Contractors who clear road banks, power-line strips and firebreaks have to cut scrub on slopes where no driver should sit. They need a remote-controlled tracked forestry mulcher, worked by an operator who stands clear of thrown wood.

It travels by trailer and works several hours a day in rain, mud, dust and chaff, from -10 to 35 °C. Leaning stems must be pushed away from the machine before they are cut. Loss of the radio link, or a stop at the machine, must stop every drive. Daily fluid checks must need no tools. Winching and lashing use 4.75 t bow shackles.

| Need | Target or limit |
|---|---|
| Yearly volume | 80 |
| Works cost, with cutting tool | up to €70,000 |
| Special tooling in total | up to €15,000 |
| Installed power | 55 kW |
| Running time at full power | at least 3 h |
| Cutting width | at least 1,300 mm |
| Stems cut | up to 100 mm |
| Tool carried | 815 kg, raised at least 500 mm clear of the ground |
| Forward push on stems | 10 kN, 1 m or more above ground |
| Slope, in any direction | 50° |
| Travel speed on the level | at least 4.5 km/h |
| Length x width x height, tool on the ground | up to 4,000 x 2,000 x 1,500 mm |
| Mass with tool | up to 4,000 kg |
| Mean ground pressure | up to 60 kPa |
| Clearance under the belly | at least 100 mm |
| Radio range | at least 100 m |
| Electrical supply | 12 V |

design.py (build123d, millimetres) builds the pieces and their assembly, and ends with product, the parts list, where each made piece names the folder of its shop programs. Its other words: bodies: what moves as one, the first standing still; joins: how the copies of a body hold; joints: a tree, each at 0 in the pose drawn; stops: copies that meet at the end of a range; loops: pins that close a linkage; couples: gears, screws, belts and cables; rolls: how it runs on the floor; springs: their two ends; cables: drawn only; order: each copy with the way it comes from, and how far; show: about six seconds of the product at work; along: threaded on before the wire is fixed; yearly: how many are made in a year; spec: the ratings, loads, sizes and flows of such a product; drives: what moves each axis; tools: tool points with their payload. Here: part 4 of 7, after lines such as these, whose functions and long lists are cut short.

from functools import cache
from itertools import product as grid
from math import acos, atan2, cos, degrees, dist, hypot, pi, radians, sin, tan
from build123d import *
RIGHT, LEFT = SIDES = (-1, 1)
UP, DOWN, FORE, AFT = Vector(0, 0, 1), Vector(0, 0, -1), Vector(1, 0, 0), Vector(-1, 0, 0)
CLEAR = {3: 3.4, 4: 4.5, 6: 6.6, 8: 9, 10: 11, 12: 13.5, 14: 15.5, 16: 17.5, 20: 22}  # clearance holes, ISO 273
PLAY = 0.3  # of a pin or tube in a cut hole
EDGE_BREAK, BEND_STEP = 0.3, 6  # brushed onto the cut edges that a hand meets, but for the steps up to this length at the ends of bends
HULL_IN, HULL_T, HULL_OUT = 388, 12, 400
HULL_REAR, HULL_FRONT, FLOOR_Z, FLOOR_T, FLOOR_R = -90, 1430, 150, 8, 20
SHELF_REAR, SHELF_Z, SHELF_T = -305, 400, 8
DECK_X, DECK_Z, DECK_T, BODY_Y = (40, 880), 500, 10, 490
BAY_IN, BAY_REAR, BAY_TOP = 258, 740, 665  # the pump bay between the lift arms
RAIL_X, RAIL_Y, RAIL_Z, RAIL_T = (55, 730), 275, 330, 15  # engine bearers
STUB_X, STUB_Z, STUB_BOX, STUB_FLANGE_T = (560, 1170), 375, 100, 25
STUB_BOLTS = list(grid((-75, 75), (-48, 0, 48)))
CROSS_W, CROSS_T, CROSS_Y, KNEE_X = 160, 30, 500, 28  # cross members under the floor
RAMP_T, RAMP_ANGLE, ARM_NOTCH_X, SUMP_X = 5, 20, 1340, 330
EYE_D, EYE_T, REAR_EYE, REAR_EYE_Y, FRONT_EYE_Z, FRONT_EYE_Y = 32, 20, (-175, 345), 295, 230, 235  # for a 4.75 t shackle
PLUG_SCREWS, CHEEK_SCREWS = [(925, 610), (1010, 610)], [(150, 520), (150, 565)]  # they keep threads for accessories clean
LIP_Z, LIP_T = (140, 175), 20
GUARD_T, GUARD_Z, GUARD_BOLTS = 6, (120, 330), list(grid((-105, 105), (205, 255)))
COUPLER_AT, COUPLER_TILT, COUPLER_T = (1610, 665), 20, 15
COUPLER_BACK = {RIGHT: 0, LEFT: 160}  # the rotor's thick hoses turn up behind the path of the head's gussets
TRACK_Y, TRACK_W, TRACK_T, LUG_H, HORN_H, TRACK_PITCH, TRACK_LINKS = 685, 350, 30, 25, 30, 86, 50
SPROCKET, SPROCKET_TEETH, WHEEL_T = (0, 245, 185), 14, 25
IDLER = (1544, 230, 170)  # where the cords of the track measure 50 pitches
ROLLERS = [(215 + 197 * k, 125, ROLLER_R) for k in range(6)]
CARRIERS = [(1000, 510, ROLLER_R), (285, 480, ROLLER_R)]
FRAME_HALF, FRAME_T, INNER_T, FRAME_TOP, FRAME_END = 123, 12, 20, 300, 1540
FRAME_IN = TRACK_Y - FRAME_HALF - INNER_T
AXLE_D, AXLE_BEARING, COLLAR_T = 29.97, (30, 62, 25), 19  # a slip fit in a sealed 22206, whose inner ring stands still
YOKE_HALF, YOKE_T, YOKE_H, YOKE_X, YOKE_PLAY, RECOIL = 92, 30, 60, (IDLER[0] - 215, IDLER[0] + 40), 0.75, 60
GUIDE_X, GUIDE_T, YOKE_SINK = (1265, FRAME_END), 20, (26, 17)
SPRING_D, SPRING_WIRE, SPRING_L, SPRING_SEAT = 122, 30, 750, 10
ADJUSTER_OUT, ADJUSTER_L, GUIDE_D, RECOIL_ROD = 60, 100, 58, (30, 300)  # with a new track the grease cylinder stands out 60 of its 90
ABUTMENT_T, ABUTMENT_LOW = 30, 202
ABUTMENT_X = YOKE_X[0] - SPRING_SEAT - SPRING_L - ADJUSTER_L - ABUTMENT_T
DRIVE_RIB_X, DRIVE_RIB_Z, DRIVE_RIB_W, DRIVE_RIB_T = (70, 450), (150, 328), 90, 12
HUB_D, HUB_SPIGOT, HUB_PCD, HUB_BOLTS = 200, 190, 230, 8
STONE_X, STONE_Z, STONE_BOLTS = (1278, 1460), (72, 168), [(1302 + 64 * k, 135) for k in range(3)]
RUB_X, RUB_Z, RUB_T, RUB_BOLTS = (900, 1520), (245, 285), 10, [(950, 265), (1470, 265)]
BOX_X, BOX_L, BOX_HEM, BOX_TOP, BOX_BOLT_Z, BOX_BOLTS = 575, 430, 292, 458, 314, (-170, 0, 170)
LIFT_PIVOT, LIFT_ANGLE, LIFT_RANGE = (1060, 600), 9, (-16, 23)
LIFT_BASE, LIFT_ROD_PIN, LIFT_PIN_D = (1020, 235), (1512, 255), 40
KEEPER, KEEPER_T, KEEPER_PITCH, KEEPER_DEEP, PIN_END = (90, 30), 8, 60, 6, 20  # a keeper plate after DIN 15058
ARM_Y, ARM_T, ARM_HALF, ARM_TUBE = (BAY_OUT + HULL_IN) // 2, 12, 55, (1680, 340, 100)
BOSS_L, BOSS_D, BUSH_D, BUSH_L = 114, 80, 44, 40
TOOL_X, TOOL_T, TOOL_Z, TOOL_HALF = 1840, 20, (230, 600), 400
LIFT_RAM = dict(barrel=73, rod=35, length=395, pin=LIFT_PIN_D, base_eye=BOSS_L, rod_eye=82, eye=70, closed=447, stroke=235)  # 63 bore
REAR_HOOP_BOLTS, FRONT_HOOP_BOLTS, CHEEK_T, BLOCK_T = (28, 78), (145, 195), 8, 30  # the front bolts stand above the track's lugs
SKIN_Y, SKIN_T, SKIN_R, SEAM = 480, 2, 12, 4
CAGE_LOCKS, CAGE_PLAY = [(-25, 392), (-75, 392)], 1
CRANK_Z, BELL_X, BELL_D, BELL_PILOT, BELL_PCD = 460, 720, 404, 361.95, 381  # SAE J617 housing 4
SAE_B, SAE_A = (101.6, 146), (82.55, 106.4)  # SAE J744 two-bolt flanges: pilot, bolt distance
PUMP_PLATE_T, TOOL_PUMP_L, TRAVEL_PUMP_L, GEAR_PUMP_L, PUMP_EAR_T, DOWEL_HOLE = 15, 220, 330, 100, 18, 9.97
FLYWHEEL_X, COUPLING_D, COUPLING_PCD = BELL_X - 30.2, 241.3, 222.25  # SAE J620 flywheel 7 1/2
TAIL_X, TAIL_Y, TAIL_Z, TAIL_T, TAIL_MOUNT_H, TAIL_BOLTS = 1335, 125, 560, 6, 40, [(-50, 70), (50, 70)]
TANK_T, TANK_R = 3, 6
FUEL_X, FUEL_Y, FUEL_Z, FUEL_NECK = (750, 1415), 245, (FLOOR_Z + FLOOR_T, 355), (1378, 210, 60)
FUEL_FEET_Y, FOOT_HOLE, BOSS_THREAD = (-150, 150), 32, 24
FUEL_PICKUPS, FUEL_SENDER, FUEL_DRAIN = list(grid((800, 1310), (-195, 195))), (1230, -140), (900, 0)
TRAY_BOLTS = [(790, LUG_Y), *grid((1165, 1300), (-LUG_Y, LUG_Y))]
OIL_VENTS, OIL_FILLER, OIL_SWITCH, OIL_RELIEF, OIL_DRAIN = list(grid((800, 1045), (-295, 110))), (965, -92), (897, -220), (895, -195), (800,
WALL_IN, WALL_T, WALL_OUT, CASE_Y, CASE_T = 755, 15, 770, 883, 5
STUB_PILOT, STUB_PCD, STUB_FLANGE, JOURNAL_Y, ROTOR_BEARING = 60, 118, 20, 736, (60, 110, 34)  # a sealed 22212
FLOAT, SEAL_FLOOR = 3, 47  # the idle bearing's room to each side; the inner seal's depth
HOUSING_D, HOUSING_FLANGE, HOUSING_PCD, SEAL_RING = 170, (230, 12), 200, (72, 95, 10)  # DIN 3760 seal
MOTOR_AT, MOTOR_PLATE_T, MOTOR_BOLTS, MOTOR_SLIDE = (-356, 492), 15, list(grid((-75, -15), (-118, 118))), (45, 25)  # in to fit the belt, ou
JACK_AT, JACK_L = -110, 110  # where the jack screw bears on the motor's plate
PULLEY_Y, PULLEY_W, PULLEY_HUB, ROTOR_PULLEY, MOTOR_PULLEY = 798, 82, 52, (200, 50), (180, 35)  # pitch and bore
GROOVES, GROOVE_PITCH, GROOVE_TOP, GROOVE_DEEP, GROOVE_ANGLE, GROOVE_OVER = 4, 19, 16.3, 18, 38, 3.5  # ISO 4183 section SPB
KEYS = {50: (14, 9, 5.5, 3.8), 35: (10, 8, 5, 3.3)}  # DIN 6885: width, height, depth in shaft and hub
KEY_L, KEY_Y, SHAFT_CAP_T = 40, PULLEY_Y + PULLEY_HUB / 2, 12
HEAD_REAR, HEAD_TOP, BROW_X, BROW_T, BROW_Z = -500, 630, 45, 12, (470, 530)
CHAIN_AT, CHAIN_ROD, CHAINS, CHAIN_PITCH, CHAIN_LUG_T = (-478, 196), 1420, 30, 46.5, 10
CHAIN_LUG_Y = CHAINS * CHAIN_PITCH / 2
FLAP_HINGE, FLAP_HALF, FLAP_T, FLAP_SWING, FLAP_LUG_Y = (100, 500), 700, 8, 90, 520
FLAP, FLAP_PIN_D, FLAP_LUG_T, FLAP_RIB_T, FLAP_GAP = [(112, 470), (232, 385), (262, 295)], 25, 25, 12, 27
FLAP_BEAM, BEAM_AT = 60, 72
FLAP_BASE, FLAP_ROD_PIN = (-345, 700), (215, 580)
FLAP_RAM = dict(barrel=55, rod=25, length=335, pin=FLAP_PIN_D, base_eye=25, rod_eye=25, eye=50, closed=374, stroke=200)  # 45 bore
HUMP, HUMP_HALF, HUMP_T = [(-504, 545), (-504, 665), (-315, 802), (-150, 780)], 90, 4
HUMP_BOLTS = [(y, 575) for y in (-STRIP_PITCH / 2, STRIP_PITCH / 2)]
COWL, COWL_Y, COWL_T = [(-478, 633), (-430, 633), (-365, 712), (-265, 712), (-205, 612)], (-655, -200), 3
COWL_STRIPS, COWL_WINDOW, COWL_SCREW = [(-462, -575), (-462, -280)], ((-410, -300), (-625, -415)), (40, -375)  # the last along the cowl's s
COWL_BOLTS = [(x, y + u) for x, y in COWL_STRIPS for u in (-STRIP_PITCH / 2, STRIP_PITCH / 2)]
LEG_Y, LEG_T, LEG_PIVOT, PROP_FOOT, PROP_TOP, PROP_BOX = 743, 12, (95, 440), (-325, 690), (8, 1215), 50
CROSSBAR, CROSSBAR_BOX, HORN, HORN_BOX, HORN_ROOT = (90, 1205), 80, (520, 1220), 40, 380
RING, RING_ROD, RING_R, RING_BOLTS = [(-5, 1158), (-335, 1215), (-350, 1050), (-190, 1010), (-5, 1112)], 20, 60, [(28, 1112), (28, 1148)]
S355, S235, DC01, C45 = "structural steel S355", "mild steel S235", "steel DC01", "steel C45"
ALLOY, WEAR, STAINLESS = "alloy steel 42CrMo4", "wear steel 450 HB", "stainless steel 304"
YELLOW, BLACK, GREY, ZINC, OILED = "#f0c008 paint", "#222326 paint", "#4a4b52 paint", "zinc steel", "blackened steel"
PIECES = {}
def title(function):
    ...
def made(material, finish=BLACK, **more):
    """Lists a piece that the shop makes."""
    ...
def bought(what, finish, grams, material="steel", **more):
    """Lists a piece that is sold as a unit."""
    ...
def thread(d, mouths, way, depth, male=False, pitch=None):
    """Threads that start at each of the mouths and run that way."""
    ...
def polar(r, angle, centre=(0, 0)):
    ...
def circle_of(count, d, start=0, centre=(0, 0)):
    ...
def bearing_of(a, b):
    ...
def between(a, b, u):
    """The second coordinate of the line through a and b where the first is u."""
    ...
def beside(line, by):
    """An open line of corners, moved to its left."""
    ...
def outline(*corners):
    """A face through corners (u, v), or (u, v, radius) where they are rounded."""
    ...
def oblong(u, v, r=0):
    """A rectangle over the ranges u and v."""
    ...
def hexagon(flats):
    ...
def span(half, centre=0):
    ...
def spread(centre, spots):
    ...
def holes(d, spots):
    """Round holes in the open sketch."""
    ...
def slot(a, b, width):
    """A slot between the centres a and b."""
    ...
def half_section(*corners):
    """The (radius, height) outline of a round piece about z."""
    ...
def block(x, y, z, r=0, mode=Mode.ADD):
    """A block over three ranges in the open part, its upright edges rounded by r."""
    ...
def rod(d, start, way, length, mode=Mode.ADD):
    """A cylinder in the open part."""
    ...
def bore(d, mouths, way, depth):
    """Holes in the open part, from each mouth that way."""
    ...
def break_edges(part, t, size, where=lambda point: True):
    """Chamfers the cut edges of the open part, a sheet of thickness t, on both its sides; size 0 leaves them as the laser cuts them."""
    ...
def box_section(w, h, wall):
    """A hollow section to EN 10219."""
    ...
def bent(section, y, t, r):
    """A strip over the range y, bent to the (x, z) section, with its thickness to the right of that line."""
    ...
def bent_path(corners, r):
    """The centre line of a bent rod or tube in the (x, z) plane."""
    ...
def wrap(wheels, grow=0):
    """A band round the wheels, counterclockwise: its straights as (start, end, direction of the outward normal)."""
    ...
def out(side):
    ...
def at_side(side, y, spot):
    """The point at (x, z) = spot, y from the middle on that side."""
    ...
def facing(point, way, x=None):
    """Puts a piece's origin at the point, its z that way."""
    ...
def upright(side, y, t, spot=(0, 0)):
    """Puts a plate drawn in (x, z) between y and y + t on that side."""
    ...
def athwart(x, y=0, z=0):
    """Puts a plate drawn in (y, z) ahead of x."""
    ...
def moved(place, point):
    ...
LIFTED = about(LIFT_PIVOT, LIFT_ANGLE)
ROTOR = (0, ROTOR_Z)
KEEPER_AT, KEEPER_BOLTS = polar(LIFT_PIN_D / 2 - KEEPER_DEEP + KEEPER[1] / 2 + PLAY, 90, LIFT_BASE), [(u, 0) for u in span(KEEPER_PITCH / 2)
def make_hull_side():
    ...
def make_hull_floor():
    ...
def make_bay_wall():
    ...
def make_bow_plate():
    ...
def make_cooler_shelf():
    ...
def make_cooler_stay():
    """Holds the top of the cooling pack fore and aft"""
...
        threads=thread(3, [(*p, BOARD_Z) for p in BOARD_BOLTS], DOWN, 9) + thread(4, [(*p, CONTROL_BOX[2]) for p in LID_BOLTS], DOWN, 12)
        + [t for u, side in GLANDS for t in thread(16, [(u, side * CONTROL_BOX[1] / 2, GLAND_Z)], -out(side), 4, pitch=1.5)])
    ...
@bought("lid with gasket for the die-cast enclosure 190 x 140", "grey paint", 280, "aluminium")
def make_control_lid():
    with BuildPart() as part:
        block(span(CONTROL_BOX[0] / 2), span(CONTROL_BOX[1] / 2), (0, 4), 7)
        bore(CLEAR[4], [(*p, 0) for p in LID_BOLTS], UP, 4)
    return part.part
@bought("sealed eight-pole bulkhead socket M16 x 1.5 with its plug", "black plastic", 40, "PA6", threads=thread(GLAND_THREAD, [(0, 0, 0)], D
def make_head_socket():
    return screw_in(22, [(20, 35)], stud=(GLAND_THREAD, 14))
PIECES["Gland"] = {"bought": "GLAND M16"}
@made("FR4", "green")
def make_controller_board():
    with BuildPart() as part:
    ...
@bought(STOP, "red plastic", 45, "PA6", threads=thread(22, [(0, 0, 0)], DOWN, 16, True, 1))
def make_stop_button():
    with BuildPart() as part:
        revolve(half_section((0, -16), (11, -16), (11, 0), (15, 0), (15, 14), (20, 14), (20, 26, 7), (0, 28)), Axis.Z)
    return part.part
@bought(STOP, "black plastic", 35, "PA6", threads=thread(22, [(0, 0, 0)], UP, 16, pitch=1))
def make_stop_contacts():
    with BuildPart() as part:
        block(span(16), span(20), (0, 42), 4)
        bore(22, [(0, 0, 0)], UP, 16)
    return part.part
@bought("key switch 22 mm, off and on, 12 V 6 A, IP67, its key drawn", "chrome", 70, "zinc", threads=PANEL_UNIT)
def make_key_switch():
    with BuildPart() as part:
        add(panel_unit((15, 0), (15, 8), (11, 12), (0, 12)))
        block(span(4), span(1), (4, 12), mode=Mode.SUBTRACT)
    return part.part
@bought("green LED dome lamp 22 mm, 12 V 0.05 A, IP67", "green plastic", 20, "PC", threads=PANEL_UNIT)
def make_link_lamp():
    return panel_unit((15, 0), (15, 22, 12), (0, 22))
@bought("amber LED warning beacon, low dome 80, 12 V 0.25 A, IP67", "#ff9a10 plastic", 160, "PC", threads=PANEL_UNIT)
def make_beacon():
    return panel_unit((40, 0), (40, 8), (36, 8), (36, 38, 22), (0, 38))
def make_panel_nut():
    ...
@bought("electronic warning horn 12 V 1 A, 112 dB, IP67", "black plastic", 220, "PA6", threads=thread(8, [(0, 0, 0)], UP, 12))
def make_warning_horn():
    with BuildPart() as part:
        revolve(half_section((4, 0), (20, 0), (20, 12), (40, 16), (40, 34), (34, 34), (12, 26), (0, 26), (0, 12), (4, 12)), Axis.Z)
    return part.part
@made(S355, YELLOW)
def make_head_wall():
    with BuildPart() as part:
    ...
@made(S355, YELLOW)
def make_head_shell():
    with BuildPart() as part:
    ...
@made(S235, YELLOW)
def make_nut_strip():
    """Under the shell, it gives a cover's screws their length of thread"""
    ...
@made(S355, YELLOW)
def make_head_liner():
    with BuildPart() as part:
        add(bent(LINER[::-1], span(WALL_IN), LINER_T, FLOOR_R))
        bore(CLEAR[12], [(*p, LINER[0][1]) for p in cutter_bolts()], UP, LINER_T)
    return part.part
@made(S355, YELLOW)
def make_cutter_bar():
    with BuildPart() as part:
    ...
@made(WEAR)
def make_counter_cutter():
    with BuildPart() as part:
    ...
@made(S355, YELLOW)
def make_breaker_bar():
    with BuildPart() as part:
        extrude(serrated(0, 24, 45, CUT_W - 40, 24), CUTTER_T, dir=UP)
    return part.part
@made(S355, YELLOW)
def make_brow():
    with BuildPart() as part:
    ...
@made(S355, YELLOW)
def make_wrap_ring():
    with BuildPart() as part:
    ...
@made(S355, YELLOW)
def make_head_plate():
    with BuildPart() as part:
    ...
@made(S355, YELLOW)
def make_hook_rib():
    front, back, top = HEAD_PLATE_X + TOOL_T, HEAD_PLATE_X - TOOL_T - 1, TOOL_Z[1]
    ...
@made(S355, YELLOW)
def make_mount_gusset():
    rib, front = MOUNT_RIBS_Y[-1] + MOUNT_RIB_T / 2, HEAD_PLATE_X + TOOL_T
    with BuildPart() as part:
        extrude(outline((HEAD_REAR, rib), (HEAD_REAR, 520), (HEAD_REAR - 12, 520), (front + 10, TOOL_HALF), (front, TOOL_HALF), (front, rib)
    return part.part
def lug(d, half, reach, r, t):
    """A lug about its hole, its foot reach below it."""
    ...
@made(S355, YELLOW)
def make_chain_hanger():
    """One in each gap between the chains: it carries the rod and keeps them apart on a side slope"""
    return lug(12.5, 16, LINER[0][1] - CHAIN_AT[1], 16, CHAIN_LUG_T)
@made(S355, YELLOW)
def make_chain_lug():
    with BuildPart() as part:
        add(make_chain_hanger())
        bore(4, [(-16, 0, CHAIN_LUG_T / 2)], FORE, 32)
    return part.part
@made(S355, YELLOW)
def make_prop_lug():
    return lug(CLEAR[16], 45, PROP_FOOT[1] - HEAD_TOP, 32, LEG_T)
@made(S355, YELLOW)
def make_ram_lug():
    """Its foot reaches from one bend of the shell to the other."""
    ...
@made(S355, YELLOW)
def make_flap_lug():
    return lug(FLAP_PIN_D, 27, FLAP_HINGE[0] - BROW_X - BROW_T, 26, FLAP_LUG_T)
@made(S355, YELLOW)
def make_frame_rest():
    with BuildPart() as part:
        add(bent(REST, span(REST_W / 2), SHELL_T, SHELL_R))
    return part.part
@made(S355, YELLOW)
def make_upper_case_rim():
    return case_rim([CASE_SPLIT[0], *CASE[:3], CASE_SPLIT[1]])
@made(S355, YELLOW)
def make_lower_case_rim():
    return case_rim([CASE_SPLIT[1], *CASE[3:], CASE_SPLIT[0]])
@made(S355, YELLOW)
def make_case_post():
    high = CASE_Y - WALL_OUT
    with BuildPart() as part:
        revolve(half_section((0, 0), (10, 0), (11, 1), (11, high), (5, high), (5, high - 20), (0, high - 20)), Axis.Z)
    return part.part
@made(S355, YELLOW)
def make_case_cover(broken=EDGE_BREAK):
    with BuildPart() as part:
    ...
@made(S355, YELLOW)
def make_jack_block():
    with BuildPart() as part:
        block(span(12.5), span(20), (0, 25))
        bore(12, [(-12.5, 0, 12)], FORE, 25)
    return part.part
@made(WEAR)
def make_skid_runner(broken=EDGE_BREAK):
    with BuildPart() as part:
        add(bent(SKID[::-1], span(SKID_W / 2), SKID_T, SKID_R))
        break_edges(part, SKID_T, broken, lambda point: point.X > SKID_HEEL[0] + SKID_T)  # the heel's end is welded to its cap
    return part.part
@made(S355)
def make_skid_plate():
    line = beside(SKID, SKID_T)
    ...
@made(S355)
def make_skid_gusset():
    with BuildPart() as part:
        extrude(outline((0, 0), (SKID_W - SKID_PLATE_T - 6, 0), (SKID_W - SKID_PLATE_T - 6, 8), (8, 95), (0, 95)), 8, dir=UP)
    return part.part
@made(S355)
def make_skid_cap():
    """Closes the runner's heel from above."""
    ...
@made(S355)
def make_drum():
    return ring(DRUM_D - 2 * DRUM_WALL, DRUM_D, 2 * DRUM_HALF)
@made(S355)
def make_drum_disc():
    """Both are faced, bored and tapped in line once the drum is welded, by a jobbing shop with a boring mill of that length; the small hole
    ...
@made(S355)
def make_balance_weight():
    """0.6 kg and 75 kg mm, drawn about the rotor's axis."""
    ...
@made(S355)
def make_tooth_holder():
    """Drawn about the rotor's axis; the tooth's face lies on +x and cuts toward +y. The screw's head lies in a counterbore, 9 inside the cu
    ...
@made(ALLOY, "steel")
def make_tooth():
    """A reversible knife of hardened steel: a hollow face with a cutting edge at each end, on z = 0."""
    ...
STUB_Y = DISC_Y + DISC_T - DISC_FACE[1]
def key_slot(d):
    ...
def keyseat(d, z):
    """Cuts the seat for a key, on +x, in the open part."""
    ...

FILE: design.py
def stub(driven):
    seat, end, r = JOURNAL_Y - STUB_Y, PULLEY_Y - STUB_Y - 1, ROTOR_BEARING[0] / 2 + 0.01  # m5
    tip, pilot = end + PULLEY_HUB * driven, STUB_PILOT / 2 - 0.03
    nose = [(r - 1, end), (24.98, end), (24.98, tip - 1), (24, tip)] if driven else [(r - 1, end)]
    with BuildPart() as part:
        revolve(half_section((0, -8), (pilot - 1, -8), (pilot, -7), (pilot, 0), (75, 0), (75, STUB_FLANGE), (SEAL_RING[0] / 2, STUB_FLANGE, 3), (SEAL_RING[0] / 2, seat - 2), (SEAL_RING[0] / 2 - 1, seat), (r, seat),
                             (r, end - 1), *nose, (6, tip), (6, tip - 28), (0, tip - 28)), Axis.Z)
        bore(CLEAR[16], [(*p, 0) for p in circle_of(6, STUB_PCD)], UP, STUB_FLANGE)
        if driven:
            keyseat(ROTOR_PULLEY[1], KEY_Y - STUB_Y)
    return part.part


@made(ALLOY, OILED)
def make_drive_stub():
    return stub(True)


@made(ALLOY, OILED)
def make_idle_stub():
    return stub(False)


@made(S355)
def make_bearing_housing():
    (flange, t), seat, seal, floor = HOUSING_FLANGE, ROTOR_BEARING[1] / 2, SEAL_RING[1] / 2, JOURNAL_Y - WALL_OUT - FLOAT
    end = -SEAL_FLOOR - 3
    with BuildPart() as part:
        revolve(half_section((38, end), (HOUSING_D / 2 - 2, end), (HOUSING_D / 2, end + 2), (HOUSING_D / 2, 0), (flange / 2, 0), (flange / 2, t), (seat + 1, t), (seat, t - 1), (seat, floor),
                             (seal, floor), (seal, -SEAL_FLOOR), (38, -SEAL_FLOOR)), Axis.Z)
        bore(CLEAR[12], [(*p, 0) for p in circle_of(6, HOUSING_PCD)], UP, t)
    return part.part


@made(S355)
def make_bearing_cap():
    flange, t, seat, seal = HOUSING_FLANGE[0], HOUSING_FLANGE[1] - FLOAT, ROTOR_BEARING[1] / 2 - 0.1, SEAL_RING[1] / 2
    with BuildPart() as part:
        revolve(half_section((seal + 1, -t), (seat - 1, -t), (seat, 1 - t), (seat, 0), (flange / 2, 0), (flange / 2, 6), (38, 6), (38, 3), (seal, 3), (seal, 1 - t)), Axis.Z)
        bore(CLEAR[12], [(*p, 0) for p in circle_of(6, HOUSING_PCD)], UP, 6)
    return part.part


@made(DC01, OILED)
def make_locating_ring():
    """Two of them fix the driven bearing; the idle one floats, for the welded housing's tolerance and the drum's heat."""
    return ring(SEAL_RING[1] + 1, ROTOR_BEARING[1] - 0.4, FLOAT)


MAIN_BEARING = "sealed spherical roller bearing BS2-2212-2RS, 60 x 110 x 34, greased for life"
RACEWAY_R = 49


def bearing_half(seat, sphere):
    """A ring between its seat and the sphere of the raceway."""
    half = ROTOR_BEARING[2] / 2
    edge = (sphere ** 2 - half ** 2) ** 0.5
    with BuildPart() as part:
        with BuildSketch(Plane.XZ):
            with BuildLine():
                Polyline((edge, 0), (seat, 0), (seat, 2 * half), (edge, 2 * half))
                ThreePointArc((edge, 2 * half), (sphere, half), (edge, 0))
            make_face()
        revolve(axis=Axis.Z)
    return part.part


@bought(MAIN_BEARING, "steel", 520)
def make_rotor_bearing_inner():
    """With its barrel rollers, which also keep the outer ring."""
    return bearing_half(ROTOR_BEARING[0] / 2, RACEWAY_R - 0.1)


@bought(MAIN_BEARING, "steel", 800)
def make_rotor_bearing_outer():
    return bearing_half(ROTOR_BEARING[1] / 2, RACEWAY_R)


@bought("shaft seal 72 x 95 x 10, DIN 3760", "black rubber", 45, "rubber NBR")
def make_rotor_seal():
    return ring(SEAL_RING[0] - 0.8, SEAL_RING[1] + 0.3, SEAL_RING[2])  # lip and rim as they are free


@made(C45, OILED)
def make_seal_sleeve():
    inside, r, high = ROTOR_BEARING[0] / 2 + 0.05, SEAL_RING[0] / 2, PULLEY_Y - JOURNAL_Y - ROTOR_BEARING[2]
    with BuildPart() as part:
        revolve(half_section((inside, 0), (r - 0.6, 0), (r, 2), (r, high - 2), (r - 0.6, high), (inside, high)), Axis.Z)
    return part.part


@made(S355, ZINC)
def make_shaft_cap():
    return cap(SEAL_RING[0], SHAFT_CAP_T)


def groove_centres():
    return [PULLEY_W / 2 + (k - (GROOVES - 1) / 2) * GROOVE_PITCH for k in range(GROOVES)]


def vee(top, depth, rise=0):
    """The (radius, height) corners of the grooves or of the belt's ribs."""
    slope = tan(radians(GROOVE_ANGLE / 2))
    wide, narrow = GROOVE_TOP / 2, GROOVE_TOP / 2 - depth * slope
    return [p for z in groove_centres() for p in [(top + rise, z - wide)] * bool(rise) + [(top, z - wide), (top - depth, z - narrow), (top - depth, z + narrow), (top, z + wide)] + [(top + rise, z + wide)] * bool(rise)]


def pulley(pitch_d, d):
    r, inside = pitch_d / 2 + GROOVE_OVER, d / 2 + 0.015
    with BuildPart() as part:
        revolve(half_section((inside + 1, 0), (r, 0), *vee(r, GROOVE_DEEP), (r, PULLEY_W), (r - 30, PULLEY_W), (r - 30, PULLEY_HUB), (inside, PULLEY_HUB), (inside, 1)), Axis.Z)
        block((0, d / 2 + KEYS[d][3]), span(KEYS[d][0] / 2), (0, PULLEY_HUB), mode=Mode.SUBTRACT)
    return part.part


@made(C45, OILED)
def make_rotor_pulley():
    return pulley(*ROTOR_PULLEY)


@made(C45, OILED)
def make_motor_pulley():
    return pulley(*MOTOR_PULLEY)


def key(d):
    with BuildPart() as part:
        extrude(Plane.YZ.offset(d / 2 - KEYS[d][2]) * key_slot(d), KEYS[d][1], dir=FORE)
    return part.part


@bought("parallel key 14 x 9 x 40, DIN 6885 A", "steel", 36)
def make_rotor_key():
    return key(ROTOR_PULLEY[1])


@bought("parallel key 10 x 8 x 40, DIN 6885 A", "steel", 24)
def make_motor_key():
    return key(MOTOR_PULLEY[1])


@bought("banded V-belt 4 x XPB 1500", "black rubber", 1500, "rubber")
def make_belt():
    wheels = [(*ROTOR, ROTOR_PULLEY[0] / 2), (*MOTOR_AT, MOTOR_PULLEY[0] / 2)]
    ribs = vee(GROOVE_OVER, 13, 1)
    section, runs = outline(*ribs, (GROOVE_OVER + 3, ribs[-1][1]), (GROOVE_OVER + 3, ribs[0][1])), wrap(wheels)
    with BuildPart() as part:
        for k, (start, end, normal) in enumerate(runs):
            first, last = (Pos(*p) * Rot(0, 0, normal) * (Plane.XZ * section) for p in (start, end))
            add(Solid.extrude(first, Vector(end) - Vector(start)))
            add(Solid.revolve(last, (runs[1 - k][2] - normal) % 360, Axis((*wheels[1 - k][:2], 0), UP)))
    return part.part


@made(S355, ZINC)
def make_motor_plate():
    """Its clamp bolts stand outside pulley and belt, where a socket reaches them; x runs along the belt, away from the rotor."""
    (u0, _), (u1, v) = MOTOR_BOLTS[0], MOTOR_BOLTS[-1]
    first, last = u0 - MOTOR_SLIDE[1], u1 + MOTOR_SLIDE[0]
    half = [(JACK_AT, 70, 15), (first - 18, 95, 15), (first - 18, v + 23, 18), (last + 23, v + 23, 18), (last + 30, 75, 30), (100, 35, 30)]
    with BuildPart() as part:
        with BuildSketch():
            add(outline(*half, *[(x, -y, r) for x, y, r in half[::-1]]))
            holes(SAE_B[0] + 0.2, [(0, 0)])
            holes(12, ears(SAE_B))
            add([slot((first, y), (last, y), CLEAR[12]) for y in span(v)], mode=Mode.SUBTRACT)
        extrude(amount=MOTOR_PLATE_T)
    return part.part


ROTOR_MOTOR = "axial piston motor 45 cc, 300 bar, 110 L/min, SAE B flange, with overhung-load bearing, keyed shaft 35, speed sensor, relief and anti-cavitation valves"
MOTOR_TIP = PULLEY_Y + PULLEY_HUB - 1 - WALL_OUT


@bought(ROTOR_MOTOR, GREY, 19000, "cast iron")
def make_rotor_motor():
    with BuildPart() as part:
        two_bolt_flange(SAE_B, -1)
        rod(125, (0, 0, -70), DOWN, 130)
        block(span(58), span(48), (-235, -200), 15)
        for v in (-26, 26):
            rod(36, (0, v, -235), DOWN, 12)
        bore(45.1, [(0, 0, 9)], DOWN, 89)
    return part.part


@bought(ROTOR_MOTOR, "steel", 2000, threads=thread(12, [(0, 0, MOTOR_TIP)], DOWN, 28))
def make_motor_shaft():
    with BuildPart() as part:
        rod(45, (0, 0, -79.8), UP, 79.8 + PULLEY_Y - WALL_OUT)
        rod(MOTOR_PULLEY[1], (0, 0, 0), UP, MOTOR_TIP)
        bore(12, [(0, 0, MOTOR_TIP)], DOWN, 28)
        keyseat(MOTOR_PULLEY[1], KEY_Y - WALL_OUT)
    return part.part


@made(S355, YELLOW)
def make_flap(broken=EDGE_BREAK):
    with BuildPart() as part:
        add(bent(FLAP, span(FLAP_HALF), FLAP_T, FLAP_R))
        break_edges(part, FLAP_T, broken)
    return part.part


FLAP_R = 20


def on_flap(along, off=0):
    """(x, z) along the flap from its upper edge, and off its outer face."""
    way = bearing_of(*FLAP[:2])
    return polar(off, way + 90, polar(along, way, FLAP[0]))


@made(S355, YELLOW)
def make_flap_beam():
    """Takes the cylinder's torque out to a corner that a stem holds"""
    with BuildPart() as part:
        extrude(box_section(FLAP_BEAM, FLAP_BEAM, 5), FLAP_HALF - 4, both=True)
    return part.part


@made(S235, YELLOW)
def make_beam_cap():
    with BuildPart() as part:
        with BuildSketch():
            RectangleRounded(FLAP_BEAM - 4, FLAP_BEAM - 4, 8)
        extrude(amount=4)
    return part.part


def flap_rib(lever):
    x, z = FLAP_HINGE
    arm = [on_flap(BEAM_AT, FLAP_BEAM), on_flap(BEAM_AT + FLAP_BEAM - 10, FLAP_BEAM), (*polar(38, -20, FLAP_ROD_PIN), 25), (*polar(38, 70, FLAP_ROD_PIN), 25), (x + 38, z + 30, 30)] if lever else [on_flap(BEAM_AT, FLAP_BEAM - 10), (x + 15, z + 28, 25)]
    with BuildPart() as part:
        with BuildSketch():
            add(outline(FLAP[0], on_flap(BEAM_AT), *arm, (x - 28, z + 28, 26), (x - 28, z - 26, 20)))
            holes(FLAP_PIN_D, [FLAP_HINGE] + [FLAP_ROD_PIN] * lever)
        extrude(amount=FLAP_RIB_T)
    return part.part


@made(S355, YELLOW)
def make_flap_rib():
    return flap_rib(False)


@made(S355, YELLOW)
def make_flap_lever():
    return flap_rib(True)


@made(ALLOY, ZINC)
def make_flap_pin():
    return pin(FLAP_PIN_D - PLAY, FLAP_GAP + 2 * FLAP_RIB_T)


FLAP_CYLINDER = "double-acting hydraulic cylinder 45/25 x 200, 210 bar"


@bought(FLAP_CYLINDER, BLACK, 3400)
def make_flap_barrel():
    return ram_barrel(*(FLAP_RAM[k] for k in ("barrel", "rod", "length", "pin", "base_eye", "eye")), out(RIGHT))


@bought(FLAP_CYLINDER, "chrome", 1400)
def make_flap_rod():
    return ram_rod(FLAP_RAM["rod"], 320, *(FLAP_RAM[k] for k in ("pin", "rod_eye", "eye")))


@made(S235, YELLOW)
def make_hump(broken=EDGE_BREAK):
    with BuildPart() as part:
        add(bent(HUMP, span(HUMP_HALF), HUMP_T, SKIN_R))
        bore(CLEAR[8], [(HEAD_REAR, *p) for p in HUMP_BOLTS], AFT, HUMP_T)
        break_edges(part, HUMP_T, broken)
    return part.part


@made(S235, YELLOW)
def make_hump_cheek():
    line = beside(HUMP, -HUMP_T)
    with BuildPart() as part:
        extrude(outline((HEAD_REAR, HEAD_TOP), (*line[1], SKIN_R), (*line[2], SKIN_R), line[3], (-185, 725, 20), (-400, 685, 25), (-425, HEAD_TOP)), HUMP_T, dir=UP)
    return part.part


COWL_SLOPE = bearing_of(*COWL[1:3])
COWL_SPOT, COWL_WAY = at_side(LEFT, COWL_SCREW[1], polar(COWL_SCREW[0], COWL_SLOPE, COWL[1])), at_side(0, 0, polar(1, COWL_SLOPE + 90))


@made(S235, GREY)
def make_motor_cowl(broken=EDGE_BREAK):
    with BuildPart() as part:
        add(bent(COWL, COWL_Y, COWL_T, SKIN_R))
        bore(CLEAR[8], [(*p, HEAD_TOP) for p in COWL_BOLTS], UP, COWL_T)
        bore(CLEAR[8], [COWL_SPOT], -COWL_WAY, COWL_T)  # for a hose clip
        break_edges(part, COWL_T, broken)
    return part.part


@made(S235, GREY)
def make_cowl_cheek():
    line = beside(COWL, -COWL_T)
    with BuildPart() as part:
        extrude(outline(*[(between(line[k][::-1], line[k + 1][::-1], HEAD_TOP + 5), HEAD_TOP + 5) for k in (3, 1)], *[(*p, SKIN_R) for p in line[2:4]]), COWL_T, dir=UP)
    return part.part


@made(C45, ZINC)
def make_chain_rod():
    with BuildPart() as part:
        rod(12, (0, 0, -CHAIN_ROD / 2), UP, CHAIN_ROD)
        bore(4, [(-6, 0, z) for z in span(CHAIN_LUG_Y)], FORE, 12)
    return part.part


@bought("spring pin 4 x 32, ISO 8752", ZINC, 2, "spring steel")
def make_spring_pin():
    return ring(2.4, 4.08, 32)


@bought("link chain 8 mm, four links, galvanised", ZINC, 190)
def make_chain():
    """Hangs from a rod along y at the origin."""
    wire, inside, width = 8, 32, 13
    with BuildPart() as part:
        for k in range(4):
            half = inside / 2 + wire / 2
            line = oblong(span((width + wire) / 2), span(half), (width + wire) / 2).outer_wire()
            link = Solid.sweep(Plane(line @ 0, z_dir=line % 0, x_dir=UP) * outline(*circle_of(8, wire / cos(pi / 8), 22.5)), line)
            add(Pos(0, 0, 6 - inside / 2 - k * (inside + 0.3)) * Rot(0, 0, 90 * (k % 2)) * Rot(90, 0, 0) * link)
    return part.part


@made(S355, GREY)
def make_push_leg(broken=EDGE_BREAK):
    with BuildPart() as part:
        with BuildSketch():
            add(outline((64, 408, 28), (124, 408, 28), (340, 1128, 40), (585, 1200, 8), (567, 1277, 8), (227, 1255), (-28, 1252, 25), (-26, 1178, 25), (55, 1120, 60), (95, 1049, 120)))
            holes(CLEAR[20], [LEG_PIVOT])
            holes(CLEAR[16], [PROP_TOP])
        extrude(amount=LEG_T)
        break_edges(part, LEG_T, broken)
    return part.part


@made(S355, GREY)
def make_leg_rib():
    with BuildPart() as part:
        extrude(outline((0, 0), (20, 0), (40, 60), (40, 450), (140, 560), (140, 570), (0, 570)), LEG_T, dir=UP)
    return part.part


@made(S355, GREY)
def make_crossbar():
    with BuildPart() as part:
        extrude(box_section(CROSSBAR_BOX, CROSSBAR_BOX, 5), LEG_Y, both=True)
    return part.part


HORN_ENDS = (CROSSBAR[0] + CROSSBAR_BOX / 2, HORN_ROOT), (HORN[0], LEG_Y)
HORN_ANGLE, HORN_L = bearing_of(*HORN_ENDS), dist(*HORN_ENDS)


@made(S355, GREY)
def make_horn_brace():
    """Along x, mitred to the crossbar at 0 and to the leg at its far end."""
    a, b = HORN_BOX * tan(radians(HORN_ANGLE)), HORN_BOX / tan(radians(HORN_ANGLE))
    with BuildPart() as part:
        extrude(Plane.YZ.offset(-60) * box_section(HORN_BOX, HORN_BOX, 4), HORN_L + 120, dir=FORE)
        extrude(outline((-a, -HORN_BOX), (HORN_L + b, -HORN_BOX), (HORN_L - b, HORN_BOX), (a, HORN_BOX)), HORN_BOX, both=True, mode=Mode.INTERSECT)
    return part.part


@made(S355, GREY)
def make_crossbar_lug():
    return lug(CLEAR[16], 30, CROSSBAR[0] - CROSSBAR_BOX / 2 - PROP_TOP[0], 26, LEG_T)


@made(S355, GREY)
def make_prop():
    length = dist(PROP_FOOT, PROP_TOP)
    with BuildPart() as part:
        extrude(Plane.XY.offset(-30) * box_section(PROP_BOX, PROP_BOX, 5), length + 60, dir=UP)
        bore(CLEAR[16], [(0, -PROP_BOX / 2, z) for z in (0, length)], out(LEFT), PROP_BOX)
    return part.part


@made(S235, GREY)
def make_prop_sleeve():
    """Keeps the bolt from crushing the prop"""
    return ring(19, 25, PROP_BOX - 10)


@made(S355, GREY)
def make_ring_bracket():
    x, (low, high) = CROSSBAR[0] - CROSSBAR_BOX / 2, span(CROSSBAR_BOX / 2, CROSSBAR[1])
    with BuildPart() as part:
        with BuildSketch():
            add(outline((8, 1092, 10), (60, 1092, 10), (x + 75, low - 18, 8), (x + 75, low), (x, low), (x, high), (x + 85, high), (x + 85, high + 20, 6), (8, high + 12, 10)))
            holes(10, RING_BOLTS)
        extrude(amount=LEG_T)
    return part.part


@made(S235, ZINC)
def make_ring_foot():
    with BuildPart() as part:
        with BuildSketch():
            add(oblong((-55, 46), (1070, 1185), 12))
            holes(CLEAR[10], RING_BOLTS)
        extrude(amount=6)
    return part.part


@made(S235, ZINC)
def make_hose_ring():
    line = bent_path(RING, RING_R)
    with BuildPart() as part:
        sweep(Plane(line @ 0, z_dir=line % 0) * Face(Wire.make_circle(RING_ROD / 2)), line)
    return part.part


# ---------------------------------------------------------------- fasteners

# Hexagon and socket screws from M10 up are class 10.9. What turns, and every pin, has wedge-lock washers; through bolts have lock nuts.
# All other screws go in with thread-locking compound, which is neither drawn nor listed as a join
STANDARDS = {"Bolt": "ISO4017", "Cap screw": "ISO4762", "Button screw": "ISO7380", "Nut": "ISO7040"}
FLATS = {6: 10, 8: 13, 10: 16, 12: 18, 14: 21, 16: 24, 20: 30}
HEX_HIGH, NUT_HIGH = {6: 4, 8: 5.3, 10: 6.4, 12: 7.5, 14: 8.8, 16: 10, 20: 12.5}, {6: (5.2, 7), 8: (6.8, 9.2), 10: (8.4, 11.4), 12: (10.8, 14.4), 16: (14.8, 19.6), 20: (18, 24)}
CAP_D, KEY_FLATS = {3: 5.5, 4: 7, 6: 10, 8: 13, 10: 16, 12: 18, 16: 24}, {3: 2.5, 4: 3, 6: 5, 8: 6, 10: 8, 12: 10, 16: 14}


WASHERS = {12: (13, 19.5, 2.5), 16: (17, 25.4, 3.4)}


@bought("wedge-lock washer pair M12, DIN 25201", ZINC, 3)
def make_small_lock_washer():
    return ring(*WASHERS[12])


@bought("wedge-lock washer pair M16, DIN 25201", ZINC, 7)
def make_large_lock_washer():
    return ring(*WASHERS[16])


@cache
def fastener(name):
    """A standard screw or nut by its name, such as Bolt M12x30."""
    kind, size = name.rsplit(" M", 1)
    d, length = (int(v) for v in (size + "x0").split("x")[:2])
    with BuildPart() as part:
        if kind == "Nut":
            extrude(hexagon(FLATS[d]), NUT_HIGH[d][0], dir=UP)
            rod(FLATS[d] * 0.9, (0, 0, 0), UP, NUT_HIGH[d][1])
            bore(d, [(0, 0, 0)], UP, NUT_HIGH[d][1])
        else:
            rod(d, (0, 0, 0), DOWN, length)
        if kind == "Bolt":
            extrude(hexagon(FLATS[d]), HEX_HIGH[d], dir=UP)
        if kind == "Cap screw":
            rod(CAP_D[d], (0, 0, 0), UP, d)
            extrude(Plane.XY.offset(d) * hexagon(KEY_FLATS[d]), d * 0.55, dir=DOWN, mode=Mode.SUBTRACT)
        if kind == "Button screw":
            revolve(half_section((0, 0), (0.875 * d, 0), (0.875 * d, 0.1 * d), (0.7 * d, 0.33 * d), (0.38 * d, 0.55 * d), (0, 0.55 * d)), Axis.Z)
            extrude(Plane.XY.offset(0.55 * d) * hexagon(0.62 * d), d * 0.35, dir=DOWN, mode=Mode.SUBTRACT)
    return part.part


# ---------------------------------------------------------------- putting it together

PLACES, BODIES, JOINS = {}, {"frame": []}, []
JOINTS, LOOPS, COUPLES, STOPS, SPRINGS, DRIVES = [], [], [], [], [], []
NAMES = {RIGHT: "right", LEFT: "left"}
ACROSS = out(RIGHT)  # a turn about it lifts what lies ahead

class Stage:
    """What is built as one group: its steps in order, in coordinates that stand at a place in the machine."""

    def __init__(self, name, body="frame", at=Location()):
        self.name, self.body, self.at, self.steps = name, body, at, []

    def point(self, p):
        return moved(self.at, p)

    def way(self, v):
        return self.point(v) - self.point((0, 0, 0))

    def step(self, copies, way=None, travel=None, via=None, **how):
        """The copies come from that way, over that distance; via lists the moves that lead on out."""
        if way and self.steps:
            how.update({"path": [self.way(v) for v in (way * travel, *via)]} if via else {"from": self.way(way), "travel": travel})
        self.steps.append({"put": copies, **how})

    def place(self, piece, place=Location(), body=None, **joins):
        """A new copy, with its joins to others by their kind."""
        name = piece if isinstance(piece, str) else title(piece)
        PLACES.setdefault(name, []).append(self.at * place)
        copy = f"{name}-{len(PLACES[name])}"
        BODIES.setdefault(body or self.body, []).append(copy)
        JOINS.extend([copy, other, kind] for kind, others in joins.items() for other in others)
        return copy

    def fit(self, piece, place=Location(), way=UP, travel=300, body=None, via=None, **joins):
        copy = self.place(piece, place, body, **joins)
        self.step([copy], way, travel, via)
        return copy

    def screws(self, name, points, way, nuts=0, body=None, locked=False, via=None):
        """Screws that bear at the points and look that way; with nuts, the grip to a lock nut; locked, on wedge-lock washers."""
        kind, size = name.rsplit(" M", 1)
        d, length = size.split("x")
        if locked:
            washer = {"12": make_small_lock_washer, "16": make_large_lock_washer}[d]
            self.step([self.place(washer, facing(p, way), body) for p in points], way, 10, via)
            points = [Vector(p) + way * WASHERS[int(d)][2] for p in points]
        PIECES[name] = {"bought": f"{STANDARDS[kind]} M{size}", "finish": ZINC}
        copies = [self.place(name, facing(p, way), body) for p in points]
        self.step(copies, way, int(length) + 5, via)
        if nuts:
            self.nuts(d, [Vector(p) - way * nuts for p in points], -way, body)
        return copies

    def nuts(self, d, points, way, body=None):
        PIECES[f"Nut M{d}"] = {"bought": f"{STANDARDS['Nut']} M{d}", "finish": ZINC}
        self.step([self.place(f"Nut M{d}", facing(p, way), body) for p in points], way, int(d) * 1.5 + 3)

    def pin(self, piece, point, way, grip, end_cap, body=None, via=None):
        """A headed pin from that way, with its cap and screw from the other."""
        copy = self.fit(piece, facing(point, way), way, grip + 5, body)
        self.fit(end_cap, facing(point - way * grip, -way), -way, 30, body, via)
        self.screws("Bolt M12x25", [point - way * (grip + 6)], -way, body=body, locked=True, via=via)
        return copy

    def panel(self, piece, point, way, t):
        """A lamp or switch that looks that way from a panel, and its nut behind."""
        self.fit(piece, facing(point, way), way, 40)
        self.fit(make_panel_nut, facing(Vector(point) - way * t, -way), -way, 40)

    def take(self, group, way=UP, travel=1500, via=None):
        """Adds a group that was built aside."""
        self.step(["@" + group.name], way, travel, via)
        self.steps.insert(-1, {"group": group.name, "steps": group.steps})


def hinge(name, on, at, axis=ACROSS, **more):
    JOINTS.append({"name": name, "type": "hinge", "on": on, "moves": name, "at": at, "axis": axis, **more})


def stroke_of(size, base, tip):
    """How far a cylinder that stands between these pins can still go in and out."""
    inward = size["closed"] - (tip - base).length
    return [inward, inward + size["stroke"]]


def ram(stage, name, pieces, base, tip, axis, on, moves, stroke):
    """A cylinder or gas strut between two pins: its two copies, each a body, close a loop."""
    way = (tip - base).normalized()
    turned = Vector(axis).cross(way)
    barrel = stage.place(pieces[0], facing(base, way, turned), name + " barrel")
    piston = stage.place(pieces[1], facing(tip, way * pieces[2], turned), name + " rod")
    hinge(name + " barrel", on, stage.point(base), stage.way(axis))
    JOINTS.append({"name": name + " rod", "type": "slide", "on": name + " barrel", "moves": name + " rod", "at": stage.point(tip), "axis": stage.way(way), "range": stroke})
    LOOPS.append({"between": [name + " rod", moves], "at": stage.point(tip), "axis": stage.way(axis)})
    return [barrel, piston]


machine = Stage("machine")

# Hull: MAG welded in a jig, then painted
hull = Stage("hull")
floor = hull.fit(make_hull_floor)
bay_walls = {s: hull.fit(make_bay_wall, upright(s, BAY_IN, HULL_T), weld=[floor]) for s in SIDES}
bow = hull.fit(make_bow_plate, athwart(HULL_FRONT - FLOOR_T), FORE, weld=[floor, *bay_walls.values()])
for s in SIDES:
    hull.fit(make_pump_lug, Pos(TAIL_X, s * TAIL_Y, TAIL_Z - TAIL_MOUNT_H - HULL_T), AFT, 100, weld=[bow])
    hull.fit(make_front_tow_eye, upright(s, FRONT_EYE_Y - EYE_T / 2, EYE_T, (HULL_FRONT + EYE_REACH, FRONT_EYE_Z)) * Rot(0, 0, -90), FORE, weld=[bow])
for x, y in TRAY_BOLTS:
    s = LEFT if y > 0 else RIGHT
    hull.fit(make_bay_lug, Pos(x, y, BAY_TOP - 12) * Rot(0, 0, 90 - 90 * s), weld=[bay_walls[s]])
hull_sides = {s: hull.fit(make_hull_side, upright(s, HULL_IN, HULL_T), out(s), weld=[floor]) for s in SIDES}
shelf = hull.fit(make_cooler_shelf, Pos(0, 0, SHELF_Z), AFT, weld=hull_sides.values())


def lying(side, z, t):
    """Puts a plate drawn for the left side between z and z + t, turned over for the right."""
    return Pos(0, 0, z) if side == LEFT else Pos(0, 0, z + t) * Rot(180, 0, 0)


def coupler_face(side):
    return Pos(at_side(0, 0, COUPLER_AT) + AFT * COUPLER_BACK[side]) * Rot(0, -COUPLER_TILT, 0) * (athwart(0) if side == LEFT else athwart(0) * Rot(0, 0, 180))


members = {x: hull.fit(make_cross_member, Pos(x, 0, FLOOR_Z - CROSS_T), DOWN, weld=[floor, *hull_sides.values()]) for x in STUB_X}
for x, turn in grid(STUB_X, (0, 180)):
    heel = Pos(x, 0, FLOOR_Z - CROSS_T) * Rot(0, 0, turn) * Pos(CROSS_W / 2 + RAMP_T * sin(radians(RAMP_ANGLE)), 0, 0)
    hull.fit(make_belly_ramp, heel * Rot(0, -RAMP_ANGLE, 0), DOWN, weld=[floor, members[x]])
for spot in (FUEL_DRAIN, OIL_DRAIN):
    hull.fit(make_drain_guard, facing((*spot, FLOOR_Z), DOWN), DOWN, weld=[floor])
for s in SIDES:
    hull.fit(make_rear_tow_eye, upright(s, REAR_EYE_Y - EYE_T / 2, EYE_T), AFT, weld=[floor, shelf])
    hull.fit(make_cooler_stay, upright(s, HULL_OUT, SHELF_T), out(s), weld=[hull_sides[s]])
    for spot in CAGE_LOCKS:
        hull.fit(make_lock_post, facing(at_side(s, HULL_OUT, spot), out(s)), out(s), weld=[hull_sides[s]])
    hull.fit(make_engine_bearer, lying(s, RAIL_Z, RAIL_T), weld=[hull_sides[s]])
    for x in STUB_X:
        beam = hull.fit(make_stub_beam, facing((x, s * HULL_OUT, STUB_Z), out(s)), out(s), weld=[hull_sides[s]])
        for u in span(KNEE_X, x):
            hull.fit(make_knee, facing((u - s * HULL_T / 2, s * HULL_OUT, FLOOR_Z), FORE * s, out(s)), out(s), weld=[beam, hull_sides[s], members[x]])
        hull.fit(make_stub_flange, upright(s, FRAME_IN - STUB_FLANGE_T, STUB_FLANGE_T, (x, STUB_Z)), out(s), weld=[beam])
    deck = hull.fit(make_deck, lying(s, DECK_Z, DECK_T), weld=[hull_sides[s]])
    for cheek in (make_rear_cheek, make_front_cheek):
        hull.fit(cheek, upright(s, BODY_Y, CHEEK_T), out(s), weld=[deck])
    arm = hull.fit(make_coupler_arm, upright(s, HULL_OUT, 10, (-COUPLER_BACK[s], 0)), out(s), weld=[hull_sides[s]])
    hull.fit(make_coupler_plate, coupler_face(s), FORE, weld=[arm])
machine.take(hull)
guard = Stage("rear guard with its lip")
guard.fit(make_guard_lip, athwart(HULL_REAR - GUARD_T - LIP_T), AFT, weld=[guard.fit(make_rear_guard)])
machine.take(guard, DOWN, 300)
machine.screws("Bolt M16x40", [(HULL_REAR - GUARD_T, y, z) for y, z in GUARD_BOLTS], AFT, nuts=GUARD_T + FLOOR_T)
for s in SIDES:
    machine.screws("Bolt M10x12", [at_side(s, HULL_OUT, p) for p in PLUG_SCREWS] + [at_side(s, BODY_Y + CHEEK_T, p) for p in CHEEK_SCREWS], out(s))

# Lift frame and its cylinders
lift = Stage("lift frame", "lift", LIFTED)
tube = lift.fit(make_cross_tube, upright(LEFT, 0, ARM_Y + ARM_HALF, ARM_TUBE))
arms, bosses = [], {}
for s in SIDES:
    arms.append(lift.fit(make_lift_arm, upright(s, ARM_Y - ARM_HALF, ARM_T), out(s), weld=[tube]))
    bosses[s] = lift.fit(make_pivot_boss, upright(s, ARM_Y, 0, LIFT_PIVOT), out(s), weld=arms[-1:])
    arms.append(lift.fit(make_lift_arm, upright(s, ARM_Y + ARM_HALF - ARM_T, ARM_T), out(s), weld=[tube, bosses[s]]))
    lift.fit(make_arm_web, Pos(0, s * ARM_Y, 0), weld=arms[-2:])
    lift.fit(make_tube_plug, upright(s, ARM_Y + ARM_HALF - 4, 4, ARM_TUBE), out(s), 30, weld=[tube])
tool_plate = lift.fit(make_tool_plate, athwart(TOOL_X), FORE, weld=arms)
for s, end in grid(SIDES, SIDES):
    lift.fit(make_pivot_bush, facing(at_side(s, ARM_Y, LIFT_PIVOT) + out(end) * (BOSS_L / 2 - BUSH_L), out(end)), out(end), 60, press=[bosses[s]])
hinge("lift", "frame", at_side(0, 0, LIFT_PIVOT), range=LIFT_RANGE)
lift_rams = {}
for s in SIDES:
    base, tip = at_side(s, ARM_Y, LIFT_BASE), lift.point(at_side(s, ARM_Y, LIFT_ROD_PIN))
    lift_rams[s] = ram(machine, NAMES[s] + " lift", (make_lift_barrel, make_lift_rod, 1), base, tip, ACROSS, "frame", "lift", stroke_of(LIFT_RAM, base, tip))
    machine.step(lift_rams[s], FORE, 600)
    machine.fit(make_base_pin, facing(at_side(s, HULL_OUT, LIFT_BASE), out(s), UP), out(s), 150)
    machine.fit(make_keeper, upright(s, HULL_OUT, KEEPER_T, KEEPER_AT), UP, 30)
    machine.screws("Bolt M10x20", [at_side(s, HULL_OUT + KEEPER_T, p) for p in spread(KEEPER_AT, KEEPER_BOLTS)], out(s))
machine.take(lift, UP, 700)
for s in SIDES:
    machine.pin(make_hull_pin, at_side(s, BAY_IN, LIFT_PIVOT), -out(s), HULL_OUT - BAY_IN, make_large_cap)
    machine.pin(make_arm_pin, lift.point(at_side(s, ARM_Y - ARM_HALF, LIFT_ROD_PIN)), -out(s), 2 * ARM_HALF, make_large_cap, "lift")
# Two 63 bores at 180 bar (210 peak) on a lever of 0.37 m, 0.31 at the top; 18 L/min lift it in 5 s. The skids reach 170 below the tracks, and in float they ride the ground
DRIVES.append({"joint": "lift", "by": lift_rams[RIGHT], "rated": 33000, "peak": 39000, "speed": 8})


def wheel(stage, name, shell, axle_piece, half, centre, body):
    """Presses two bearings and their seals into a shell, over its axle, and adds the collars."""
    stage.fit(axle_piece, facing(centre, ACROSS), ACROSS, 260, body)
    for end in SIDES:
        seat = facing(centre + out(end) * (half - COLLAR_T - AXLE_BEARING[2]), out(end))
        stage.step([stage.place(make_axle_bearing_inner, seat, body), stage.place(make_axle_bearing_outer, seat, name, press=[shell])], out(end), 40)
        stage.fit(make_wheel_seal, seat * Pos(0, 0, AXLE_BEARING[2] + 1), out(end), 20, name, press=[shell])
        stage.fit(make_bearing_collar, seat * Pos(0, 0, AXLE_BEARING[2]), out(end), 20, body)
    hinge(name, body, centre, out(LEFT))


# Track units: each frame is welded over spacers as wide as a roller with its collars. The gauge is fixed and the rollers are rigid
tracks, sprockets = {}, {}
for s in SIDES:
    side, middle, slider = NAMES[s], s * TRACK_Y, NAMES[s] + " tensioner"
    frame, unit, yoke = Stage(side + " track frame"), Stage(side + " track unit"), Stage(side + " yoke", slider)
    plates = {-s: frame.fit(make_inner_frame_plate, upright(s, FRAME_IN, INNER_T))}

    def guides(end):
        return [frame.fit(make_yoke_guide, Pos(0, middle + end * (FRAME_HALF - 15), z), FORE, weld=[plates[end]]) for z in (IDLER[1] - YOKE_H / 2 - GUIDE_T - YOKE_PLAY, IDLER[1] + YOKE_H / 2 + YOKE_PLAY)]

    guides(-s)
    abutment = frame.fit(make_abutment, athwart(ABUTMENT_X, middle), out(s), weld=[plates[-s]])
    plates[s] = frame.fit(make_outer_frame_plate, upright(s, TRACK_Y + FRAME_HALF, FRAME_T), out(s), weld=[abutment])
    guides(s)
    frame.fit(make_frame_top, Pos(0, middle, FRAME_TOP), FORE, 1500, weld=plates.values())
    for z in DRIVE_RIB_Z:
        frame.fit(make_drive_rib, lying(s, z, DRIVE_RIB_T), -out(s), weld=[plates[-s]])
    unit.take(frame)
    unit.fit(make_rubbing_strip, upright(s, TRACK_Y + FRAME_HALF + FRAME_T, RUB_T), out(s))
    unit.screws("Bolt M10x20", [at_side(s, TRACK_Y + FRAME_HALF + FRAME_T + RUB_T, p) for p in RUB_BOLTS], out(s))
    unit.fit(make_stone_guard, upright(s, TRACK_Y + FRAME_HALF - FRAME_T, FRAME_T), DOWN)
    unit.screws("Bolt M12x25", [at_side(s, TRACK_Y + FRAME_HALF + FRAME_T, p) for p in STONE_BOLTS], out(s))

    seats = [Vector(ABUTMENT_X + ABUTMENT_T + u, middle, IDLER[1]) for u in (0, ADJUSTER_L, ADJUSTER_L + SPRING_L, ADJUSTER_L + SPRING_L + SPRING_SEAT)]
    tensioner = [yoke.place(piece, facing(at, FORE, out(s)), body) for piece, at, body in zip((make_track_adjuster, make_recoil_spring, make_recoil_rod), seats, ("frame", "frame", slider))]
    yoke.step(tensioner)
    SPRINGS.append({"copy": tensioner[1], "from": ["frame", seats[1]], "to": [slider, seats[2]]})
    fork = Stage(side + " fork", slider)
    bridge = fork.fit(make_yoke_bridge, facing(seats[3], FORE))
    for end in SIDES:
        fork.fit(make_yoke_bar, facing((IDLER[0], middle + end * YOKE_HALF, IDLER[1]), out(end)), out(end), weld=[bridge])
    yoke.take(fork, FORE, 100)
    yoke.screws("Bolt M16x50", [seats[3] + FORE * YOKE_T], FORE)
    idler, centre = Stage(side + " idler wheel", side + " idler"), at_side(s, TRACK_Y, IDLER)
    hub = idler.fit(make_idler_hub, facing(centre, ACROSS))
    disc = idler.fit(make_idler_disc, facing(centre - ACROSS * (WHEEL_T / 2), ACROSS), ACROSS, weld=[hub])
    wheel(idler, side + " idler", hub, make_idler_axle, YOKE_HALF, centre, slider)
    yoke.take(idler, FORE, 300)
    for end in SIDES:
        yoke.screws("Cap screw M16x40", [centre + out(end) * (YOKE_HALF + YOKE_T - YOKE_SINK[1])], out(end))
    unit.take(yoke, FORE, 1100)
    unit.screws("Bolt M16x50", [(ABUTMENT_X, middle, IDLER[1])], AFT)
    JOINTS.append({"name": slider, "type": "slide", "on": "frame", "moves": slider, "at": centre, "axis": FORE, "range": [-RECOIL, 0]})

    mount = facing(at_side(s, FRAME_IN + INNER_T, SPROCKET), out(s))
    drive = [unit.place(make_travel_motor, mount), unit.place(make_travel_hub, mount, side + " drive")]
    unit.step(drive, out(s), 450)
    unit.screws("Bolt M12x35", [at_side(s, FRAME_IN, p) for p in circle_of(HUB_BOLTS, HUB_PCD, 22.5, SPROCKET)], -out(s))
    sprockets[s] = unit.fit(make_sprocket, mount * Pos(0, 0, HUB_FACE), out(s), 300, side + " drive")
    unit.screws("Cap screw M12x45", [at_side(s, TRACK_Y + WHEEL_T / 2, p) for p in circle_of(HUB_BOLTS, HUB_PCD, 0, SPROCKET)], out(s), body=side + " drive", locked=True)
    hinge(side + " drive", "frame", at_side(s, TRACK_Y, SPROCKET), out(LEFT))
    # 38 cc x 27 at 240 bar (325 peak), 80% efficient: 16 kN at each track, where 55 degrees ask 14.
    # The pump's stroke is limited to 39 L/min: 2.75 km/h at 38 cc, and 5.5 km/h (76 rpm) at 19 cc
    DRIVES.append({"joint": side + " drive", "by": drive, "rated": 3100, "peak": 4200, "speed": 456, "brake": True})

    running = {side + " idler": disc}
    for k, spot in enumerate(ROLLERS + CARRIERS):
        name, centre = f"{side} roller {k + 1}", at_side(s, TRACK_Y, spot)
        roller = Stage(name + " on its axle", name)
        running[name] = roller.fit(make_roller, facing(centre, ACROSS))
        wheel(roller, name, running[name], make_roller_axle, FRAME_HALF, centre, "frame")
        unit.take(roller, UP if spot in CARRIERS else DOWN, 200)
        for end in SIDES:
            unit.screws("Bolt M16x40", [centre + out(end) * (FRAME_HALF + (FRAME_T if end == s else INNER_T))], out(end))
    machine.take(unit, out(s), 400)
    machine.screws("Bolt M16x40", [at_side(s, FRAME_IN + INNER_T, (x + u, STUB_Z + v)) for x in STUB_X for u, v in STUB_BOLTS], out(s))
    machine.fit(make_frame_cover, facing((BOX_X, s * (TRACK_Y + FRAME_HALF + FRAME_T), 0), UP, out(s)), out(s))
    machine.screws("Bolt M10x16", [at_side(s, TRACK_Y + FRAME_HALF + FRAME_T + 4, (BOX_X + u, BOX_BOLT_Z)) for u in BOX_BOLTS], out(s))
    tracks[s] = machine.place(make_track, upright(s, TRACK_Y, 0))
    machine.step([tracks[s]], in_place="wound")  # an endless track is levered on with the grease cylinder drained
    COUPLES += [{"follows": name, "drive": side + " drive", "between": [copy, sprockets[s]], "belt": tracks[s]} for name, copy in running.items()]
    STOPS += [{"joint": slider, "at": 0, "between": [disc, tracks[s]]}, {"joint": slider, "at": -RECOIL, "between": tensioner[::2]}]


def tank(stage, pieces, x, y, lid):
    """Welds a tank's tub, baffle and two sides, and then the lid, which comes with its bosses; gives tub and sides."""
    tub_copy = stage.fit(pieces[0])
    stage.fit(pieces[1], athwart(sum(x) / 2), weld=[tub_copy])
    sides = [stage.fit(piece, upright(RIGHT, -v, 0), out(s), weld=[tub_copy]) for piece, s, v in zip(pieces[2:4], SIDES, (y[0] + TANK_T, y[1]))]
    stage.take(lid, UP, 300)
    JOINS.extend([lid.steps[0]["put"][0], other, "weld"] for other in (tub_copy, *sides))
    return tub_copy, sides


# Fuel tank: 61 L, slid forward under the pumps. Of its four pick-ups one is in fuel on any slope, down to 4 L at 55 degrees
fuel, fuel_top, lid_z = Stage("fuel tank"), Stage("fuel lid with its bosses"), FUEL_Z[1] + TANK_T
fuel_lid = fuel_top.fit(make_fuel_lid, Pos(0, 0, FUEL_Z[1]))
fuel_top.fit(make_fuel_stub, Pos(*FUEL_NECK[:2], lid_z), weld=[fuel_lid])
for spot in (*FUEL_PICKUPS, FUEL_SENDER):
    fuel_top.fit(make_tank_boss, Pos(*spot, lid_z), weld=[fuel_lid])
fuel_tub, _ = tank(fuel, (make_fuel_tub, make_fuel_baffle, make_fuel_side, make_fuel_side), FUEL_X, span(FUEL_Y), fuel_top)
fuel.fit(make_tank_boss, facing((*FUEL_DRAIN, FUEL_Z[0]), DOWN), DOWN, weld=[fuel_tub])
for y in FUEL_FEET_Y:
    fuel.fit(make_tank_foot, Pos(FUEL_X[0], y, FUEL_Z[0]) * Rot(0, 0, 180), AFT, weld=[fuel_tub])
    fuel.fit(make_tank_foot, facing((HULL_FRONT - FLOOR_T, y, lid_z), AFT, UP), weld=[fuel_lid])
fuel.fit(make_fuel_sender, Pos(*FUEL_SENDER, lid_z + 18), travel=220)
fuel.step([fuel.place(make_fuel_pickup, Pos(*spot, lid_z + 18)) for spot in FUEL_PICKUPS], UP, 220)
machine.take(fuel, UP, 20, [AFT * 740, UP * 900])
machine.screws("Bolt M8x12", [(FUEL_X[0] - FOOT_HOLE, y, FUEL_Z[0] + 4) for y in FUEL_FEET_Y], UP)
machine.screws("Bolt M8x12", [(HULL_FRONT - FLOOR_T - 4, y, lid_z + FOOT_HOLE) for y in FUEL_FEET_Y], AFT, via=[AFT * 130, UP * 900])
machine.fit(make_drain_plug, facing((*FUEL_DRAIN, FUEL_Z[0] - 18), DOWN), DOWN, 30)
machine.fit(make_drain_valve, Pos(*OIL_DRAIN, FUEL_Z[0]), travel=30)

# Engine with its pumps, lowered in as one. Of its 3.65 kN each rear mount takes 0.67, each front one 0.98 and each tail mount 0.18,
# which leaves 20 N m on the tool pump's flange; at 2.5 g the pumps sink 7 of the 14 to the fuel tank
power = Stage("power pack")
crank = [power.place(make_engine, Pos(0, 0, CRANK_Z)), power.place(make_flywheel, athwart(FLYWHEEL_X, 0, CRANK_Z), "engine shaft")]
power.step(crank)
power.fit(make_pump_coupling, athwart(FLYWHEEL_X, 0, CRANK_Z), FORE, body="engine shaft")
power.screws("Cap screw M8x25", [(FLYWHEEL_X + 10, y, CRANK_Z + z) for y, z in COUPLING_BOLTS], FORE, body="engine shaft")
adapter = Stage("pump plate with its dowels")
pump_plate = adapter.fit(make_pump_plate, athwart(BELL_X, 0, CRANK_Z))
adapter.step([adapter.place(make_dowel, athwart(BELL_X - 9, y, CRANK_Z + z), press=[pump_plate]) for y, z in DOWELS], AFT, 30)
power.take(adapter, FORE, 300)
pump_x = [BELL_X + PUMP_PLATE_T]
pump_x += [pump_x[0] + TOOL_PUMP_L, pump_x[0] + TOOL_PUMP_L + TRAVEL_PUMP_L]
power.screws("Bolt M10x30", [(pump_x[0], y, CRANK_Z + z) for y, z in BELL_BOLTS], FORE)
power.step([power.place(make_tool_pump, athwart(pump_x[0], 0, CRANK_Z)), power.place(make_pump_shaft, athwart(pump_x[0], 0, CRANK_Z), "engine shaft")], FORE, 100)
